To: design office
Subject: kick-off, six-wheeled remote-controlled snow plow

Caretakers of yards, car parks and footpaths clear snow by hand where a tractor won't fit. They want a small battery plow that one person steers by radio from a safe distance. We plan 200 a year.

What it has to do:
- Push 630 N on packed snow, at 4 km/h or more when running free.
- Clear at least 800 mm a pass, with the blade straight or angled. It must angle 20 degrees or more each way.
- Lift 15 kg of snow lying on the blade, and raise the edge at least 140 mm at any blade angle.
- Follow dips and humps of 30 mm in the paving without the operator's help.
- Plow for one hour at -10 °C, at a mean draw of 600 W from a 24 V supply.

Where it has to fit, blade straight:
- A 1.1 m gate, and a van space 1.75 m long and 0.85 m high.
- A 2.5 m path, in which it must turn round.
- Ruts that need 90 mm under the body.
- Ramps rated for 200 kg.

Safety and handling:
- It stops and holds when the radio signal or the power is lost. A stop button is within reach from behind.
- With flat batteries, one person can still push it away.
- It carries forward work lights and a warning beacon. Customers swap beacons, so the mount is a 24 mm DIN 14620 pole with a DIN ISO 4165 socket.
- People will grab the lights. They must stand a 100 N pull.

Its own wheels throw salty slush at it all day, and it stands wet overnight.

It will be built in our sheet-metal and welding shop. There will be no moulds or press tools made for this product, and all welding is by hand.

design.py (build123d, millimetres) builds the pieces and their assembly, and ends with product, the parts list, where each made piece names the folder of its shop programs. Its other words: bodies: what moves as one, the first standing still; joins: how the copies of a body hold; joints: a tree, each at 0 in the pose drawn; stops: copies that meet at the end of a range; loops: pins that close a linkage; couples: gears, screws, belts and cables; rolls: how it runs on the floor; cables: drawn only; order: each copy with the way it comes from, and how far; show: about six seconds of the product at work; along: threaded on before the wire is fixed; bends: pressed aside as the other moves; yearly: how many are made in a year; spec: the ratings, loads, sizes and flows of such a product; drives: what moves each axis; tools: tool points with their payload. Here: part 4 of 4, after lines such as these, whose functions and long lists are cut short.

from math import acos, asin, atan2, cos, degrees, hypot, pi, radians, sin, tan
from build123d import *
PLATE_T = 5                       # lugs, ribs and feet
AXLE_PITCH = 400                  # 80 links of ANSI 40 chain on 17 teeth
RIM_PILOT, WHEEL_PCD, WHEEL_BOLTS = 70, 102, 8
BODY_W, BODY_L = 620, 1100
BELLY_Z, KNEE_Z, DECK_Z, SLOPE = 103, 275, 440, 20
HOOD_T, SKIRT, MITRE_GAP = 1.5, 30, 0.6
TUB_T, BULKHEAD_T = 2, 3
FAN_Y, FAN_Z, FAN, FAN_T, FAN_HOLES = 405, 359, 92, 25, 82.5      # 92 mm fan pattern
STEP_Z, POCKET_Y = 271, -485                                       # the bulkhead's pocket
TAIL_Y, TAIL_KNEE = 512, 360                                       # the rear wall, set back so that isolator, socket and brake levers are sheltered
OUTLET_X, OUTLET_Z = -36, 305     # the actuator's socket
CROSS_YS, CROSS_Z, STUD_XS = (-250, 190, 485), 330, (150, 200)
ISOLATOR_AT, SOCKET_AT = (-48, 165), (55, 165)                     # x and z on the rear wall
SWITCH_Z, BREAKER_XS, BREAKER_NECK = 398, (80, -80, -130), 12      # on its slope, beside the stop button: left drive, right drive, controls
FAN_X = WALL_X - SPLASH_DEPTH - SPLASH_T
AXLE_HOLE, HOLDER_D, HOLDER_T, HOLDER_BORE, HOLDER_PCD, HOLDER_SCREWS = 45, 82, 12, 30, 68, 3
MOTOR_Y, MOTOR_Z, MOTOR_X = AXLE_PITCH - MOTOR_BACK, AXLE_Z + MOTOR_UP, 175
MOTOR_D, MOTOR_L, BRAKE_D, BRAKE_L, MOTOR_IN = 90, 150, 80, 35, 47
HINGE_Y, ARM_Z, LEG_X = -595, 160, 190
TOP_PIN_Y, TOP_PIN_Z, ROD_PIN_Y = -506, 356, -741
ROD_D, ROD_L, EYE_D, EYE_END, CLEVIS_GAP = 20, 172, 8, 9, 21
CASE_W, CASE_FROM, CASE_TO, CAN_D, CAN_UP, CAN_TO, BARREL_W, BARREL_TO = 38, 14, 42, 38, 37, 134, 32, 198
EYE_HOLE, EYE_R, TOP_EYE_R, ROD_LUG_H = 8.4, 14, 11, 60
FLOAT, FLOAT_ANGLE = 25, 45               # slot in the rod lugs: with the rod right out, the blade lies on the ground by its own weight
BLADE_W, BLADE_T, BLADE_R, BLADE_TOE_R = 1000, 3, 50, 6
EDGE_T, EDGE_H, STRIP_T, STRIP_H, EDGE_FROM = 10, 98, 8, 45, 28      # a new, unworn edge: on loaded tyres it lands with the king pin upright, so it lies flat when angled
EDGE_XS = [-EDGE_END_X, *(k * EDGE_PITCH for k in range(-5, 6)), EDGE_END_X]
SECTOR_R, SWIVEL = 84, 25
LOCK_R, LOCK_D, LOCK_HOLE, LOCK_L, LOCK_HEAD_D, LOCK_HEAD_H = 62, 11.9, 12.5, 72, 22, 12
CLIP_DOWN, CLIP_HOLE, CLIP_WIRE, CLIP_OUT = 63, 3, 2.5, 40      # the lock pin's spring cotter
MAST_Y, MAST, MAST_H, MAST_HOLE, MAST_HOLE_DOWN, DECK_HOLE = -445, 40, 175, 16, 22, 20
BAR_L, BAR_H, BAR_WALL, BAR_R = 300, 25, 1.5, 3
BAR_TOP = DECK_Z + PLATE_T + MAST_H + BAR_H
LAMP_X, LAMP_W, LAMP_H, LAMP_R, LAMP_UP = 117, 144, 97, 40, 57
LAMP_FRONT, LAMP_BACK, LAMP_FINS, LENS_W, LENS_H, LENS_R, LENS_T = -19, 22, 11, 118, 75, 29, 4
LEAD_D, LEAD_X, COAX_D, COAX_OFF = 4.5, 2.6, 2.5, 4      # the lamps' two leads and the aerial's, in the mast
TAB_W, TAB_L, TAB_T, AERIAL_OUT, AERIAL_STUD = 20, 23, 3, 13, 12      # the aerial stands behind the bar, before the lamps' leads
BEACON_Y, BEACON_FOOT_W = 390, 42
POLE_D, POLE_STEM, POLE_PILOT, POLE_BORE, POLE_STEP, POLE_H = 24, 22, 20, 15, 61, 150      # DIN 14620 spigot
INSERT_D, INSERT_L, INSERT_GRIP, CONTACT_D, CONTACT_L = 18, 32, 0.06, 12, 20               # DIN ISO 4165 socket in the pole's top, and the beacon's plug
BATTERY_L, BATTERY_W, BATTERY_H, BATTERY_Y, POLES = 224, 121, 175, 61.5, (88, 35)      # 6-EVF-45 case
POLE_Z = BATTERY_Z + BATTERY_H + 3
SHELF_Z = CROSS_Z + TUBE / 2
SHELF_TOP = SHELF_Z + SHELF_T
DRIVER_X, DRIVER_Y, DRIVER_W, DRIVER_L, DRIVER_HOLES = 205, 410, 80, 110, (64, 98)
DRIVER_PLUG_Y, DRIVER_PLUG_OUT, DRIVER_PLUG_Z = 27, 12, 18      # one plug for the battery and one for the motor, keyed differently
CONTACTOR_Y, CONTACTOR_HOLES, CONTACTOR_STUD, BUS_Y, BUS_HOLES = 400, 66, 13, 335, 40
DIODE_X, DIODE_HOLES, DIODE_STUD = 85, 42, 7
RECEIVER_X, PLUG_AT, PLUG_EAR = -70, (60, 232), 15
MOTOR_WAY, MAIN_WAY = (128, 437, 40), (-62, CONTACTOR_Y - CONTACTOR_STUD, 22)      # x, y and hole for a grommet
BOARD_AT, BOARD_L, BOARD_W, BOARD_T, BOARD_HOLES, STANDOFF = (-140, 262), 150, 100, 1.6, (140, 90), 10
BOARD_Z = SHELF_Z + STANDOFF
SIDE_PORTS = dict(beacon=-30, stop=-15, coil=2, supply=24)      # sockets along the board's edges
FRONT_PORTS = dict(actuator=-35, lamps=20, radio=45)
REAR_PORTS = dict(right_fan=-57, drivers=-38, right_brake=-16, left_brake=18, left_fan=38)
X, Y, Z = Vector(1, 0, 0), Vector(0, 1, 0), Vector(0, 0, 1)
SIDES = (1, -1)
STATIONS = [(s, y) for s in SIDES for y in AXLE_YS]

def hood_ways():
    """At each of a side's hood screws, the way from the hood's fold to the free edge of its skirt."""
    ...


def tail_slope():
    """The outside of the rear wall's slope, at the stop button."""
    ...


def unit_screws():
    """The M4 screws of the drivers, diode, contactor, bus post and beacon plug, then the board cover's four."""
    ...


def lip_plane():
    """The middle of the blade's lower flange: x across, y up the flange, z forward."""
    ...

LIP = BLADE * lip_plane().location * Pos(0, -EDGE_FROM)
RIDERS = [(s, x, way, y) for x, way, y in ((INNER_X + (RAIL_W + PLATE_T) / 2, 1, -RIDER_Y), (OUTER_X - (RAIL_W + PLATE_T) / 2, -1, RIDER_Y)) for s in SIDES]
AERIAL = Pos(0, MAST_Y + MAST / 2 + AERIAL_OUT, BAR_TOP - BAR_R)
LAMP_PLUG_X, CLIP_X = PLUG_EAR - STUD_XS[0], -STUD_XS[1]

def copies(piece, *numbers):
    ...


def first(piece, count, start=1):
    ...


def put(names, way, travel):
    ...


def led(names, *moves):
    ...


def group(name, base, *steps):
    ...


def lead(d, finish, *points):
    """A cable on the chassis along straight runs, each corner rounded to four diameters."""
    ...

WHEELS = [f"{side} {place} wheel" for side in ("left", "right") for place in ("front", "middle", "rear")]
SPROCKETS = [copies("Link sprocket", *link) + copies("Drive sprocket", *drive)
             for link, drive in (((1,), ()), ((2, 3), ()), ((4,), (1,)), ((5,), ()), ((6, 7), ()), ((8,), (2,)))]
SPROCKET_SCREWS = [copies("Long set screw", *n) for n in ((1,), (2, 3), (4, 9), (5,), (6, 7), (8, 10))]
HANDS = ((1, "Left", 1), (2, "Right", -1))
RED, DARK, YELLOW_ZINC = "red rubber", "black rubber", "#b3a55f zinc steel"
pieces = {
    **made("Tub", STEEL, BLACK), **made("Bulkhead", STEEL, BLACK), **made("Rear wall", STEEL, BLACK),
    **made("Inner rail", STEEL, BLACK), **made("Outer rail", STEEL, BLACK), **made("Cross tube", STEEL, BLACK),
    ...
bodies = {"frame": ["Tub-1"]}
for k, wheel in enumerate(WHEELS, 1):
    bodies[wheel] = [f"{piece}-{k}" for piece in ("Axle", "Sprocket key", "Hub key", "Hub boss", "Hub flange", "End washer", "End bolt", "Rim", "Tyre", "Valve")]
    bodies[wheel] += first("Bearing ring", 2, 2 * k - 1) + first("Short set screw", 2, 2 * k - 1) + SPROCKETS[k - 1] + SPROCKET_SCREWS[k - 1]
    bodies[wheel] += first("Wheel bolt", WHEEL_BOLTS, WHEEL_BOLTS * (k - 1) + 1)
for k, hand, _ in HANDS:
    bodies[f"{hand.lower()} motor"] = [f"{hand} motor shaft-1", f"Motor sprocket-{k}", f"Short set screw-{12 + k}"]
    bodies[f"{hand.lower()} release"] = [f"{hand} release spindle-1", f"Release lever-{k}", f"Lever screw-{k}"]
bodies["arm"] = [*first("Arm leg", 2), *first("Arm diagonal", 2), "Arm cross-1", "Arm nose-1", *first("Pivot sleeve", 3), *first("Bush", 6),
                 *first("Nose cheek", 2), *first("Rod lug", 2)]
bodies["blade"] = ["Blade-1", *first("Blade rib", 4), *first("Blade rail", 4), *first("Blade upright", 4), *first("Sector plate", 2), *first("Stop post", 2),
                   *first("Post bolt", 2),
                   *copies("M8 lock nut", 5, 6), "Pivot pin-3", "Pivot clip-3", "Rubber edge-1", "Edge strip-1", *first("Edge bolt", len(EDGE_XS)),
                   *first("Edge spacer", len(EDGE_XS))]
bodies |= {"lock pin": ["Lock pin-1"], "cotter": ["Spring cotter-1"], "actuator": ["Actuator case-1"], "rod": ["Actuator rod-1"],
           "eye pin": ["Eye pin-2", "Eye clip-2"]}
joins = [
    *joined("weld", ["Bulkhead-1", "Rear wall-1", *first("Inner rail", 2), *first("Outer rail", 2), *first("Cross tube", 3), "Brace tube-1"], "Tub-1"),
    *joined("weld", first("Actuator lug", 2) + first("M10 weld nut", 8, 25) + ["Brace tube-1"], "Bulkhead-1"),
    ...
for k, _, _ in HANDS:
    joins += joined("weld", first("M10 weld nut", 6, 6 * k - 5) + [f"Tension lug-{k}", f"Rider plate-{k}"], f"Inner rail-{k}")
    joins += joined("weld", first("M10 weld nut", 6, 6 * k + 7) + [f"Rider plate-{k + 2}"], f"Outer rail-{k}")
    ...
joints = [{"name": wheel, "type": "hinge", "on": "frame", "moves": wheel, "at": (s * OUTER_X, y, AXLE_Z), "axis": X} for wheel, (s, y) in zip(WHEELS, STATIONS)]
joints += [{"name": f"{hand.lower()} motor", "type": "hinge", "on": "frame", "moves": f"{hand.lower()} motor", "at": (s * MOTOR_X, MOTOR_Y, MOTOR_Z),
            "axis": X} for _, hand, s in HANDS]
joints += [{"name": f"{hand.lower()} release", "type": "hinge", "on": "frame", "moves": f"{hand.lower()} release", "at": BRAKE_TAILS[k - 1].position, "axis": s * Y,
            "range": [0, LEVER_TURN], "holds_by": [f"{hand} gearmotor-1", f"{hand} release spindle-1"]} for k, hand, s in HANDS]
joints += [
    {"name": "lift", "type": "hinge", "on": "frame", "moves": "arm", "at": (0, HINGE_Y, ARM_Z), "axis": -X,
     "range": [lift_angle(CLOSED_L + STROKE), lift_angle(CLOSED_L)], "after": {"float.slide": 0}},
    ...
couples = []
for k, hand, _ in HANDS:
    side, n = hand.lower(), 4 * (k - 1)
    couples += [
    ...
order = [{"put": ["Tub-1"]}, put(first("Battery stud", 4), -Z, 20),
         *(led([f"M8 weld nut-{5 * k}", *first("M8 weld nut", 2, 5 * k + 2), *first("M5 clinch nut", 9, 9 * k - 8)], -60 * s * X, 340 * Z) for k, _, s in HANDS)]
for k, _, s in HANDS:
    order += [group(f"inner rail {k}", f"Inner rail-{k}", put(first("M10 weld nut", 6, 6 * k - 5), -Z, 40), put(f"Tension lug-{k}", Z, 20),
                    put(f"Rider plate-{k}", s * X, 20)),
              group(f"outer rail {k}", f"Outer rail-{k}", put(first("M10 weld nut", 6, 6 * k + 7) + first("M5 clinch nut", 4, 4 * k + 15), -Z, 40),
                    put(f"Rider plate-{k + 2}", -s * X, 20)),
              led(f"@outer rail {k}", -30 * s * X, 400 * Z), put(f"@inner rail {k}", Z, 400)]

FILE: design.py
order += [group("bulkhead", "Bulkhead-1", put(first("M10 weld nut", 8, 25), Y, 100), put(first("Gusset", 2), Y, 100), put(first("Actuator lug", 2), -Y, 80),
                put("Brace tube-1", Y, 40)),
          put("@bulkhead", -Y, 120), put(first("Cross tube", 3), Y, 900), put(first("Shelf stub", 2), Z, 120), put(first("Weld stud", 6), Z, 100),
          put("Rear wall-1", Y, 100),
          *(led(f"M8 weld nut-{5 * k + 4}", -20 * s * X, 60 * Y) for k, _, s in HANDS),
          *(led(f"M8 weld nut-{5 * k + 1}", -60 * s * X, 100 * Z) for k, _, s in HANDS)]

# Axles, chains and motors
for k, (s, y) in enumerate(STATIONS, 1):
    outer, inner = ([f"Pillow block-{n}", f"Bearing ring-{n}"] for n in (2 * k - 1, 2 * k))
    sprockets = SPROCKETS[k - 1][::-1] if y == 0 else SPROCKETS[k - 1]
    order += [group(f"axle {k}", f"Axle-{k}", put(outer, -s * X, 170), put(f"Sprocket key-{k}", Z, 20), *(put(name, -s * X, 130) for name in sprockets),
                    put(inner, -s * X, 60),
                    put(first("Short set screw", 2, 2 * k - 1), Z, 30),
                    *(put(name, (-s if name in copies("Long set screw", 3, 4, 7, 8) else s) * Y, 30) for name in SPROCKET_SCREWS[k - 1])),
              led(f"@axle {k}", 7.5 * Z, -125 * s * X, -25 * y / AXLE_PITCH * Y + Z, 320 * Z)]
order += [put(first("Block bolt", 24), Z, 320), {"put": first("Link chain", 4), "in_place": "opened"}]
for k, hand, s in HANDS:
    order += [group(f"motor {k}", f"Motor plate-{k}", put(f"Tension lug-{k + 2}", -Y, 20), put(first("M8 weld nut", 2, 2 * k - 1), Z, 20),
                    put([f"{hand} gearmotor-1", f"{hand} motor shaft-1", f"{hand} release spindle-1"], -s * X, 40), put(first("Motor bolt", 4, 4 * k - 3), s * X, 25),
                    put(f"Motor sprocket-{k}", s * X, 40), put(f"Short set screw-{12 + k}", s * Y, 30)),
              led(f"@motor {k}", -23 * Y, -58 * s * X, -335 * Y, 260 * Z), put(first("Plate bolt", 2, 2 * k - 1), -Z, 60),
              led(f"M8 lock nut-{k}", 1 * Y, -90 * s * X, -80 * Y, 300 * Z), put(f"Tension bolt-{k}", -Y, 60), {"put": [f"Drive chain-{k}"], "in_place": "opened"},
              put(f"Spindle grommet-{k}", Y, 30), put(f"Release lever-{k}", Y, 25), put(f"Lever screw-{k}", Y, 25),
              led(f"Front guard-{k}", 75 * Z, 110 * Y, 260 * Z), led(f"Rear guard-{k}", 75 * Z, -160 * Y, 260 * Z), put(first("Guard screw", 4, 4 * k - 3), Z, 20)]
for k, (s, *_) in enumerate(RIDERS, 1):
    order += [put([f"Chain rider-{k}", f"Rider sleeve-{k}"], Z, 240), put(f"Rider bolt-{k}", -s * X, 60), put(f"Rider nut-{k}", s * X, 20)]

# Seals and hubs
for k, (s, y) in enumerate(STATIONS, 1):
    order += [group(f"seal {k}", f"Seal holder-{k}", put(f"Shaft seal-{k}", s * X, 15), put(f"O-ring-{k}", -s * X, 10)), put(f"@seal {k}", s * X, 100),
              put(first("Holder screw", HOLDER_SCREWS, HOLDER_SCREWS * (k - 1) + 1), s * X, 20),
              put(f"Hub key-{k}", Z, 15), group(f"hub {k}", f"Hub boss-{k}", put(f"Hub flange-{k}", -s * X, 50)), put(f"@hub {k}", s * X, 60),
              put(f"End washer-{k}", s * X, 10), put(f"End bolt-{k}", s * X, 25)]

# Electrics
for k, _, s in HANDS:
    order += [group(f"splash box {k}", f"Splash box-{k}", put(f"Baffle-{k}", s * X, 20), put(first("Fan spacer", 4, 4 * k - 3), s * X, 30),
                    put(f"Splash gasket-{k}", s * X, 10), put(f"Fan-{k}", -s * X, 40), put(first("Fan screw", 4, 4 * k - 3), -s * X, 40)),
              put(f"Fan filter-{k}", -s * X, 40), led(f"@splash box {k}", -30 * s * X, 200 * Z), put(first("Grille screw", 4, 4 * k - 3), s * X, 20),
              put(f"Side gasket-{k}", Z, 10)]
order += [
    put("Stop button-1", tail_slope().z_dir, 60), led([*first("Breaker", 2), "Control breaker-1", "Panel nut-1"], -50 * tail_slope().z_dir, -30 * Y, 100 * Z),
    put(first("Breaker boot", 3), tail_slope().z_dir, 20), put("Charge socket-1", Y, 50), put("Panel nut-2", -Y, 50),
    led("Isolator-1", -130 * Y, 320 * Z), put("Panel nut-3", Y, 50),
    put("Actuator socket-1", -Y, 40), put("Panel nut-4", Y, 40), put(first("End gasket", 2), Z, 10), put(first("Drain grommet", 2) + first("Floor grommet", 4), -Z, 10),
    put("Battery tray-1", Z, 350), put(first("Battery", 2), Z, 350),
    group("strap", "Battery strap-1", put("Battery pad-1", -Z, 170)), put("@strap", Z, 350), put(first("M6 lock nut", 4, 2), Z, 20),
    put(first("Cable lug", 3) + ["Main fuse-1"], Z, 20), put(first("Terminal bolt", 4), Z, 20),
    group("shelf", "Shelf-1", put(first("Standoff", 6) + first("M4 clinch nut", len(unit_screws())), -Z, 15),
          put(first("Large grommet", 2) + ["Small grommet-1"], Z, 10),
          put([*first("Motor driver", 2), "Bypass diode-1", "Contactor-1", "Bus post-1", "Plug-1", "Control board-1"], Z, 20),
          put(first("Board screw", 6), Z, 15), put(first("Unit screw", len(unit_screws()) - 4), Z, 50)),
    led("@shelf", 15 * Z, -70 * Y, 120 * Z), put(["Plug-2", "Cable clip-1", "Receiver-1"], Z, 20), put(first("M5 lock nut", 6), Z, 100),
    put("Board cover-1", Z, 100), put(first("Unit screw", 4, len(unit_screws()) - 3), Z, 100),      # once the leads are plugged in
]

# Hood with its lights; to lift it later, the actuator is unplugged and unpinned, and the plow and wheels stay on
order += [
    group("mast", "Mast foot-1", put("Mast post-1", Z, 20), put("Mast bar-1", Z, 20), put("Aerial tab-1", Y, 20), put("Mast grommet-1", Y, 10),
          put("Aerial-1", Z, 20), put("M6 lock nut-1", -Z, 20), put(first("Lamp yoke", 2), Z, 20), put(first("Yoke screw", 2), Z, 40),
          *(step for k, _, s in HANDS for step in (put(f"M8 lock nut-{k + 2}", -Z, 40), put([f"Lamp housing-{k}", f"Lamp lens-{k}"], Z, 30),
                                                   put(f"Tilt bolt-{k}", s * X, 50), put(f"M6 lock nut-{k + 5}", -s * X, 20)))),
    group("pole", "Beacon foot-1", put("Pole nut-1", Z, 10), put("Beacon pole-1", Z, 30), put("Pole collar-1", Z, 100), put("Pole socket-1", Z, 40),
          put("Pole bush-1", -Z, 20)),
    group("mast stiffener", "Mast stiffener-1", put(first("M6 clinch nut", 4), -Z, 25)),
    group("beacon stiffener", "Beacon stiffener-1", put(first("M6 clinch nut", 2, 5), -Z, 25)),
    group("hood", "Hood-1", put("@mast stiffener", -Z, 30), put("@beacon stiffener", -Z, 30), put("Deck grommet-1", -Z, 25),
          put("@mast", Z, 20), put("@pole", Z, 20), put(first("Foot screw", 6), Z, 20),
          put(["Beacon base-1", "Beacon lens-1"], Z, 80), put("Clamp bolt-1", -Y, 60), put("Wing nut-1", Y, 20)),
    put("@hood", Z, 350), put(first("Hood screw", 5), X, 18), put(first("Hood screw", 5, 6), -X, 18),
    *(led(f"Hood shim-{5 * k + n}", SKIRT * way, 120 * s * X) for k, s in enumerate(SIDES) for n, way in enumerate(hood_ways(), 1)),
]

# Wheels; later an open spanner reaches the hood's low screws behind the tyres
for k, (s, _) in enumerate(STATIONS, 1):
    order += [put([f"Rim-{k}", f"Tyre-{k}", f"Valve-{k}"], s * X, 90), put(first("Wheel bolt", WHEEL_BOLTS, WHEEL_BOLTS * (k - 1) + 1), s * X, 70)]

# Plow
for k, _, s in HANDS:
    order += [group(f"bracket {k}", f"Bracket plate-{k}", put(first("Bracket ear", 2, 2 * k - 1), -Y, 20)), put(f"@bracket {k}", -Y, 30),
              put(first("Bracket bolt", 4, 4 * k - 3), -Y, 80)]
order += [
    group("arm", "Arm cross-1", put("Arm nose-1", -Y, 20), put("Pivot sleeve-3", -Y, 30), put(first("Rod lug", 2), Y, 30),
          put("Nose cheek-1", Z, 20), put("Nose cheek-2", -Z, 20),
          *(step for k, _, s in HANDS for step in (put(f"Arm diagonal-{k}", s * X, 30), put(f"Arm leg-{k}", Y, 30), put(f"Pivot sleeve-{k}", Y, 30))),
          put(copies("Bush", 1, 4), X, 20), put(copies("Bush", 2, 3), -X, 20), put("Bush-5", Z, 20), put("Bush-6", -Z, 20)),
    put("@arm", -Y, 60), put("Pivot pin-1", X, 70), put("Pivot pin-2", -X, 70), put(first("Pivot clip", 2), Z, 30),
    put(["Actuator case-1", "Actuator rod-1"], (0, -0.6, 0.8), 100), led("Eye pin-1", 36 * X, (0, 6, 29), -20 * X, (0, -100, 60)), put("Eye pin-2", X, 60),
    put(first("Eye clip", 2), Z, 15),
    group("blade", "Blade-1", put(first("Blade rib", 4), Y, 60), put(first("Sector plate", 2), Y, 70), put(first("Blade rail", 4), Y, 40),
          put(first("Blade upright", 4), Y, 40),
          put("Rubber edge-1", lip_plane().z_dir, 20), put(first("Edge spacer", len(EDGE_XS)), lip_plane().z_dir, 20),
          put("Edge strip-1", lip_plane().z_dir, 20), put(first("Edge bolt", len(EDGE_XS)), -lip_plane().z_dir, 25),
          put(first("Stop post", 2), Y, 40), put(first("Post bolt", 2), Z, 75), put(copies("M8 lock nut", 5, 6), -Z, 20)),
    put("@blade", -Y, 120), put("Pivot pin-3", Z, 70), put("Pivot clip-3", -Y, 25), put("Lock pin-1", Z, LOCK_L + 4), put("Spring cotter-1", Y, CLIP_OUT),
]

# Supply rails and what hangs on them:
#   24 V, 125 A: two 12 V 45 Ah batteries in series > main fuse > isolator > contactor, 16 mm2; the bus post is the return.
#   The bypass diode across the contactor leads the motors' braking current back to the batteries when the contactor is open.
#   24 V, 60 A a side: contactor > breaker > motor driver > gearmotor, 6 mm2. The drivers limit at 52 A, the peak torque, so pushing trips nothing.
#   24 V, 10 A: isolator > control breaker > control board, which parts it by three self-resetting fuses:
#     4 A: the actuator (3 A), reversed by two relays; the controller reads its shunt and stops it at 3.5 A. Its limit switches are inside it.
#     3 A: lamps (1.5 A) and beacon (0.4 A).
#     3 A: stop loop, regulator and fans (0.2 A). The right fan blows in and the left one out, across both drivers, each on the dry side of its splash box.
#   24 V, 1.7 A stop loop: control board > stop button > the switches of both release levers > both brakes (0.5 A each), the drivers' enable inputs,
#   the coils of the contactor and of the actuator's relays, and the precharge resistor. Opened, it sets the brakes and cuts all three drives.
#   A sense lead from the contactor's output tells the controller when the drivers are charged, and if the contact has welded.
#   5 V, 0.5 A: the board's regulator feeds its controller and the receiver. The controller signals both drivers; without radio it drops brakes and contactor.
#   The charge socket has its own 10 A fuse and is wired to the isolator's battery stud. All three breakers are reset from outside.
PORT_Z, POLE_Y, LUG_Z = BOARD_Z + BOARD_T + 4, BATTERY_Y + POLES[1], POLE_Z + 5
STUD_Y, TOP_Z, BUS_Z, PLUG_Z, UNDER_Z = TAIL_Y - TUB_T - 52, SHELF_TOP + 50, SHELF_TOP + 25, SHELF_TOP + DRIVER_PLUG_Z, SHELF_TOP + 7
SIDE_X, FRONT_Y, REAR_Y = BOARD_AT[0] + BOARD_L / 2 - 3, BOARD_AT[1] - BOARD_W / 2 + 3, BOARD_AT[1] + BOARD_W / 2 - 3
SUPPLY_X = SIDE_X - 6      # the supply's contacts lie one over the other, deep in their socket
side_y, end_x = {k: BOARD_AT[1] + v for k, v in SIDE_PORTS.items()}, {k: BOARD_AT[0] + v for k, v in (FRONT_PORTS | REAR_PORTS).items()}
PORT_X, SIGNAL_Y, BRAKE_X = DRIVER_X - DRIVER_W / 2 - DRIVER_PLUG_OUT, DRIVER_Y - DRIVER_L / 2 + 12, MOTOR_WAY[0] - 12
BOX_TOP, CLIP_Z, FAN_SIDE = MOTOR_Z + MOTOR_D / 2 + 10, SHELF_Z + 5, FAN_X - FAN_T / 2
IN_X, OUT_X, IN_Y, OUT_Y = ISOLATOR_AT[0] + 14, ISOLATOR_AT[0] - 14, CONTACTOR_Y - CONTACTOR_STUD, CONTACTOR_Y + CONTACTOR_STUD
LOW_Z, MAST_OUT = ISOLATOR_AT[1], BAR_TOP - BAR_H - MAST_HOLE_DOWN
_, TAG_Y, TAG_Z = tail_slope().from_local_coords((0, 0, -TUB_T - 44))      # the ends of the breakers' studs
LOOP_Y, LOOP_Z, RISE_Z = -320, 411, 395      # slack in the leads of lights and aerial, so that the hood can be raised and unplugged

cables = [
    # Batteries, isolator and charge socket
    lead(8, RED, (POLES[0], 26 - POLE_Y, LUG_Z), (POLES[0], -50, LUG_Z), (POLES[0], 0, LUG_Z + 18), (POLES[0], 50, LUG_Z), (POLES[0], POLE_Y - 26, LUG_Z)),
    lead(8, RED, (4 - POLES[0], POLE_Y + 28, POLE_Z + 28), (IN_X, POLE_Y + 28, POLE_Z + 28), (IN_X, 320, LOW_Z), (IN_X, STUD_Y, LOW_Z)),
    lead(8, RED, (OUT_X, STUD_Y + 3, LOW_Z + 4), (OUT_X, IN_Y, 290), (OUT_X, IN_Y, TOP_Z), (-4, IN_Y, TOP_Z)),
    lead(8, DARK, (-POLES[0], 26 - POLE_Y, LUG_Z), (-POLES[0], -40, LUG_Z), (0, 130, BUS_Z), (0, BUS_Y - 4, BUS_Z)),
    lead(3, RED, (SOCKET_AT[0] - 4, TAIL_Y - 32, LOW_Z), (SOCKET_AT[0] - 4, STUD_Y + 6, LOW_Z), (IN_X + 4, STUD_Y + 6, LOW_Z)),
    lead(3, DARK, (SOCKET_AT[0] + 4, TAIL_Y - 32, LOW_Z), (SOCKET_AT[0] + 4, 430, LOW_Z), (OUT_X, IN_Y - 6.5, 250), (OUT_X, IN_Y - 6.5, BUS_Z), (-2, BUS_Y + 3.5, BUS_Z)),
    # Bypass diode, then the contactor's coil and sense lead
    lead(4, RED, (4, IN_Y, TOP_Z), (55, IN_Y, TOP_Z), (DIODE_X - 2.5, CONTACTOR_Y - DIODE_STUD, BUS_Z + 5)),
    lead(4, RED, (3, OUT_Y - 3, TOP_Z), (55, CONTACTOR_Y + 3, TOP_Z), (DIODE_X - 2.5, CONTACTOR_Y + DIODE_STUD, BUS_Z + 5)),
    lead(4, DARK, (SIDE_X, side_y["coil"] + 2, PORT_Z), (18, side_y["coil"] + 2, PORT_Z), (18, CONTACTOR_Y - 17.5, PORT_Z)),
    lead(2.5, RED, (SIDE_X, side_y["coil"] - 2, PORT_Z), (34, side_y["coil"] - 2, PORT_Z), (34, 435, PORT_Z), (34, 435, TOP_Z), (0, 435, TOP_Z), (0, OUT_Y + 4, TOP_Z)),
    # The board's supply, and the stop button
    lead(3, RED, (OUT_X - 4, STUD_Y + 10, LOW_Z), (OUT_X - 7, STUD_Y, LOW_Z + 8), (OUT_X - 6.5, IN_Y, 290), (OUT_X - 6.5, IN_Y, TOP_Z),
         (BREAKER_XS[2] + 8, 430, TOP_Z), (BREAKER_XS[2] + 8, TAG_Y, TAG_Z)),
    lead(3, RED, (BREAKER_XS[2] - 8, TAG_Y, TAG_Z), (BREAKER_XS[2] - 8, 420, TOP_Z + 4), (-34, side_y["supply"], TOP_Z + 4), (-34, side_y["supply"], PORT_Z + 3),
         (SUPPLY_X, side_y["supply"], PORT_Z + 3)),
    lead(3, DARK, (SUPPLY_X, side_y["supply"], PORT_Z - 1), (-20, side_y["supply"], PORT_Z - 1), (-20, 312, BUS_Z), (-3, BUS_Y - 3, BUS_Z)),
    lead(4, DARK, (SIDE_X, side_y["stop"], PORT_Z), (50, side_y["stop"], PORT_Z), (50, 430, PORT_Z), (50, TAG_Y + 5, TAG_Z + 2), (10, TAG_Y + 5, TAG_Z + 2)),
    # Brakes with their release switches, and the drivers' signals
    lead(4, DARK, (end_x["right_brake"], REAR_Y, PORT_Z), (end_x["right_brake"], 345, PORT_Z), (-BRAKE_X, 370, UNDER_Z), (-BRAKE_X, MOTOR_WAY[1], UNDER_Z),
         (-BRAKE_X, MOTOR_WAY[1], BOX_TOP)),
    lead(4, DARK, (end_x["left_brake"], REAR_Y, PORT_Z), (end_x["left_brake"], 345, PORT_Z), (-60, 368, UNDER_Z), (BRAKE_X, 368, UNDER_Z),
         (BRAKE_X, MOTOR_WAY[1], UNDER_Z), (BRAKE_X, MOTOR_WAY[1], BOX_TOP)),
    lead(2.5, DARK, (end_x["drivers"] - 2, REAR_Y, PORT_Z), (end_x["drivers"] - 2, SIGNAL_Y, PORT_Z)),
    lead(2.5, DARK, (end_x["drivers"] + 2, REAR_Y, PORT_Z), (end_x["drivers"] + 2, 342, PORT_Z), (end_x["drivers"] + 2, 342, 386), (180, 342, 386), (180, 342, PORT_Z),
         (180, SIGNAL_Y, PORT_Z)),
    # Fans and beacon
    lead(3, DARK, (end_x["right_fan"], REAR_Y, PORT_Z), (end_x["right_fan"], 336, PORT_Z), (-FAN_SIDE, 336, PORT_Z), (-FAN_SIDE, FAN_Y - FAN / 2, PORT_Z)),
    lead(3, DARK, (end_x["left_fan"], REAR_Y, PORT_Z), (end_x["left_fan"], 336, PORT_Z), (end_x["left_fan"], 336, 390), (FAN_SIDE, 336, 390), (FAN_SIDE, FAN_Y - FAN / 2, 390)),
    lead(4, DARK, (SIDE_X, side_y["beacon"], PORT_Z), (-20, side_y["beacon"], PORT_Z), (10, PLUG_AT[1], UNDER_Z), (PLUG_AT[0] - 20, PLUG_AT[1], UNDER_Z)),
    lead(4, DARK, (PLUG_AT[0] + 20, PLUG_AT[1], UNDER_Z), (105, PLUG_AT[1], UNDER_Z), (105, PLUG_AT[1], LOOP_Z), (105, 280, LOOP_Z), (-20, 280, LOOP_Z),
         (-20, 350, LOOP_Z), (0, BEACON_Y, LOOP_Z), (0, BEACON_Y, DECK_Z + POLE_H - INSERT_L)),
    # Forward to the lamps' plug, the receiver and its aerial, and the actuator's socket
    lead(5, DARK, (end_x["lamps"], FRONT_Y, PORT_Z), (end_x["lamps"], 150, PORT_Z), (LAMP_PLUG_X, -170, CLIP_Z + 2), (LAMP_PLUG_X, CROSS_YS[0] + 20, CLIP_Z + 2)),
    lead(3, DARK, (end_x["radio"], FRONT_Y, PORT_Z), (end_x["radio"], 150, PORT_Z), (RECEIVER_X - 40, -190, CLIP_Z + 2), (RECEIVER_X - 40, CROSS_YS[0], CLIP_Z + 2),
         (RECEIVER_X - 23.5, CROSS_YS[0], CLIP_Z + 2)),
    lead(COAX_D, DARK, (RECEIVER_X + 23.5, CROSS_YS[0], CLIP_Z + 2), (-30, CROSS_YS[0], CLIP_Z + 2), (-30, LOOP_Y - COAX_OFF, CLIP_Z + 2), (-30, LOOP_Y - COAX_OFF, 230),
         (0, LOOP_Y - COAX_OFF, 230), (0, LOOP_Y - COAX_OFF, RISE_Z - 8), (0, MAST_Y - COAX_OFF, RISE_Z - 8), (0, MAST_Y - COAX_OFF, MAST_OUT + COAX_OFF),
         (0, AERIAL.position.Y, MAST_OUT + COAX_OFF), AERIAL.position - AERIAL_STUD * Z),
    lead(5, DARK, (end_x["actuator"], FRONT_Y, PORT_Z), (end_x["actuator"], 150, PORT_Z), (CLIP_X - 12, -180, CLIP_Z), (CLIP_X - 12, -330, CLIP_Z),
         (OUTLET_X, -410, OUTLET_Z), (OUTLET_X, POCKET_Y + 32, OUTLET_Z)),
]
for s in SIDES:
    near, far, feed_y = s * (BREAKER_XS[0] - 8), s * (BREAKER_XS[0] + 8), DRIVER_Y - DRIVER_PLUG_Y
    cables += [
        lead(5.5, RED, (4 * s, OUT_Y, TOP_Z), (near, OUT_Y + 7, TOP_Z - 8), (near, TAG_Y, TAG_Z)),
        lead(5.5, RED, (far, TAG_Y, TAG_Z), (far, 428, TAG_Z), (122 * s, feed_y + 5, PLUG_Z), (s * PORT_X, feed_y + 5, PLUG_Z)),
        lead(5.5, DARK, (4 * s, BUS_Y, BUS_Z), (70 * s, BUS_Y + 5, BUS_Z), (120 * s, feed_y - 5, PLUG_Z), (s * PORT_X, feed_y - 5, PLUG_Z)),
        *(lead(5.5, finish, (s * PORT_X, y, PLUG_Z), (s * MOTOR_WAY[0], y, PLUG_Z), (s * MOTOR_WAY[0], y, BOX_TOP))
          for finish, y in ((RED, MOTOR_WAY[1] - 5), (DARK, MOTOR_WAY[1] + 5))),
        lead(LEAD_D, DARK, (LAMP_PLUG_X - 3 * s, CROSS_YS[0] - 20, CLIP_Z + 2), (LAMP_PLUG_X - 3 * s, LOOP_Y, CLIP_Z + 2),
             (LAMP_PLUG_X - 3 * s, LOOP_Y, 200 - 3 * s), (LEAD_X * s, LOOP_Y, 200 - 3 * s), (LEAD_X * s, LOOP_Y, RISE_Z),
             (LEAD_X * s, MAST_Y, RISE_Z), (LEAD_X * s, MAST_Y, MAST_OUT),
             (LEAD_X * s, MAST_Y + 50, MAST_OUT), (LEAD_X * s, MAST_Y + 54, BAR_TOP + 36), (s * (LAMP_X - 22), MAST_Y + 42, BAR_TOP + 42),
             (s * (LAMP_X - 12), MAST_Y + LAMP_BACK, BAR_TOP + 50)),
    ]
actuator_lead = {"d": 5, "finish": DARK, "through": [
    ["frame", (OUTLET_X, POCKET_Y - 40, OUTLET_Z), (0, -1, 0)], ["frame", (OUTLET_X - 2, -560, OUTLET_Z - 4), (-0.15, -1, -0.05)],
    ["actuator", (-50, -622, 298), (-0.1, -1, 0)], ["actuator", (-50, -640, 324), (0.1, 0.55, 0.85)],
    ["actuator", (-34, -600, 352), (0.3, 0.8, 0.5)], ["actuator", (-CASE_W / 2, -556, 372), (0.6, 0.7, 0.3)]]}
keeper_chain = {"d": 3, "finish": "blackened steel", "through": [
    ["arm", ((CLEVIS_GAP + PLATE_T) / 2, ROD_PIN_Y - 28, ARM_Z - ROD_LUG_H / 2), (0, 0.3, -1)], ["arm", (13, -725, 58), (0, 1, -0.9)],
    ["frame", (13, -665, 32), (0, 1, 0)], ["frame", (13, -605, 62), (0, 1, 1)], ["frame", (13, -BODY_L / 2, BELLY_Z + 18), (0, 1, 0.7)]]}
cables += [actuator_lead, keeper_chain]

EDGE_AT = (LIP * Pos(0, -EDGE_H, BLADE_T / 2 + EDGE_T)).position
product = {
    "name": "Six-wheeled remote snow plow robot",
    "yearly": 200,
    "pieces": pieces,
    "bodies": bodies,
    "joins": joins,
    "joints": joints,
    "stops": [{"joint": "swivel", "at": s * SWIVEL, "between": [f"Stop post-{k}", "Arm nose-1"]} for k, _, s in HANDS]
             + [{"joint": "float.slide", "at": end, "between": ["Eye pin-2", "Rod lug-1"]} for end in (0, FLOAT)],
    "loops": [{"between": ["rod", "eye pin"], "at": (0, ROD_PIN_Y, ARM_Z), "axis": X}],
    "couples": couples,
    "bends": [["Spring cotter-1", "Lock pin-1"]],
    # 32 N m through 10:18 at 75 rpm, which is 4.7 km/h; 2500 N on a lever of 84 mm at the least, and of 93 with the arm level.
    # The actuator has no brake: its lead screw locks itself
    "drives": [*({"joint": f"{hand.lower()} rear wheel", "by": [f"{hand} gearmotor-1", f"{hand} motor shaft-1"], "rated": 55, "peak": 110, "speed": 450,
                  "brake": True} for _, hand, _ in HANDS),
               {"joint": "lift", "by": ["Actuator case-1", "Actuator rod-1"], "rated": 210, "peak": 232, "speed": 6, "brake": True}],
    "tools": [{"on": "Rubber edge-1", "at": EDGE_AT, "payload_kg": 15}],      # snow lying on the blade, an estimate
    "rolls": {"along": -Y, "wheels": [[wheel, f"Tyre-{k}"] for k, wheel in enumerate(WHEELS, 1)]},
    "cables": cables,
    "order": order,
    "show": [{"move": {"lift": -0.5, "float.slide": 0}, "light": True, "seconds": 0.3}, {"move": {"lift": -0.5, "float.slide": 10}, "seconds": 0.4},
             {"move": {"roll": 700}, "seconds": 1.6}, {"move": {"lift": -0.5, "float.slide": 0}, "seconds": 0.3},
             {"move": {"lift": 25, "float.slide": 0}, "seconds": 1.2}, {"move": {"roll": 0}, "seconds": 1.2},
             {"move": {"cotter": CLIP_OUT}, "seconds": 0.2}, {"move": {"lock pin": LOCK_L + 4}, "seconds": 0.3}, {"move": {"swivel": SWIVEL}, "seconds": 0.6},
             {"move": {"lock pin": 0}, "seconds": 0.3}, {"move": {"cotter": 0}, "seconds": 0.2},
             {"move": {"lift": -0.3, "float.slide": 0}, "seconds": 1}, {"move": {"roll": 700}, "seconds": 1.4}],
    "spec": {
        "grams": 160000,
        "size": [BLADE_W, 1560, 772], "volts": 24,
        "watts": 600, "run_hours": 1,      # the mean while plowing, and at -10 C: 25 A from about 30 of the 45 Ah; the two motors are rated 1000 W together
        "loads": [{"on": "Edge strip-1", "newtons": 630, "way": Y}],      # the push that the tyres give on snow
    },
}
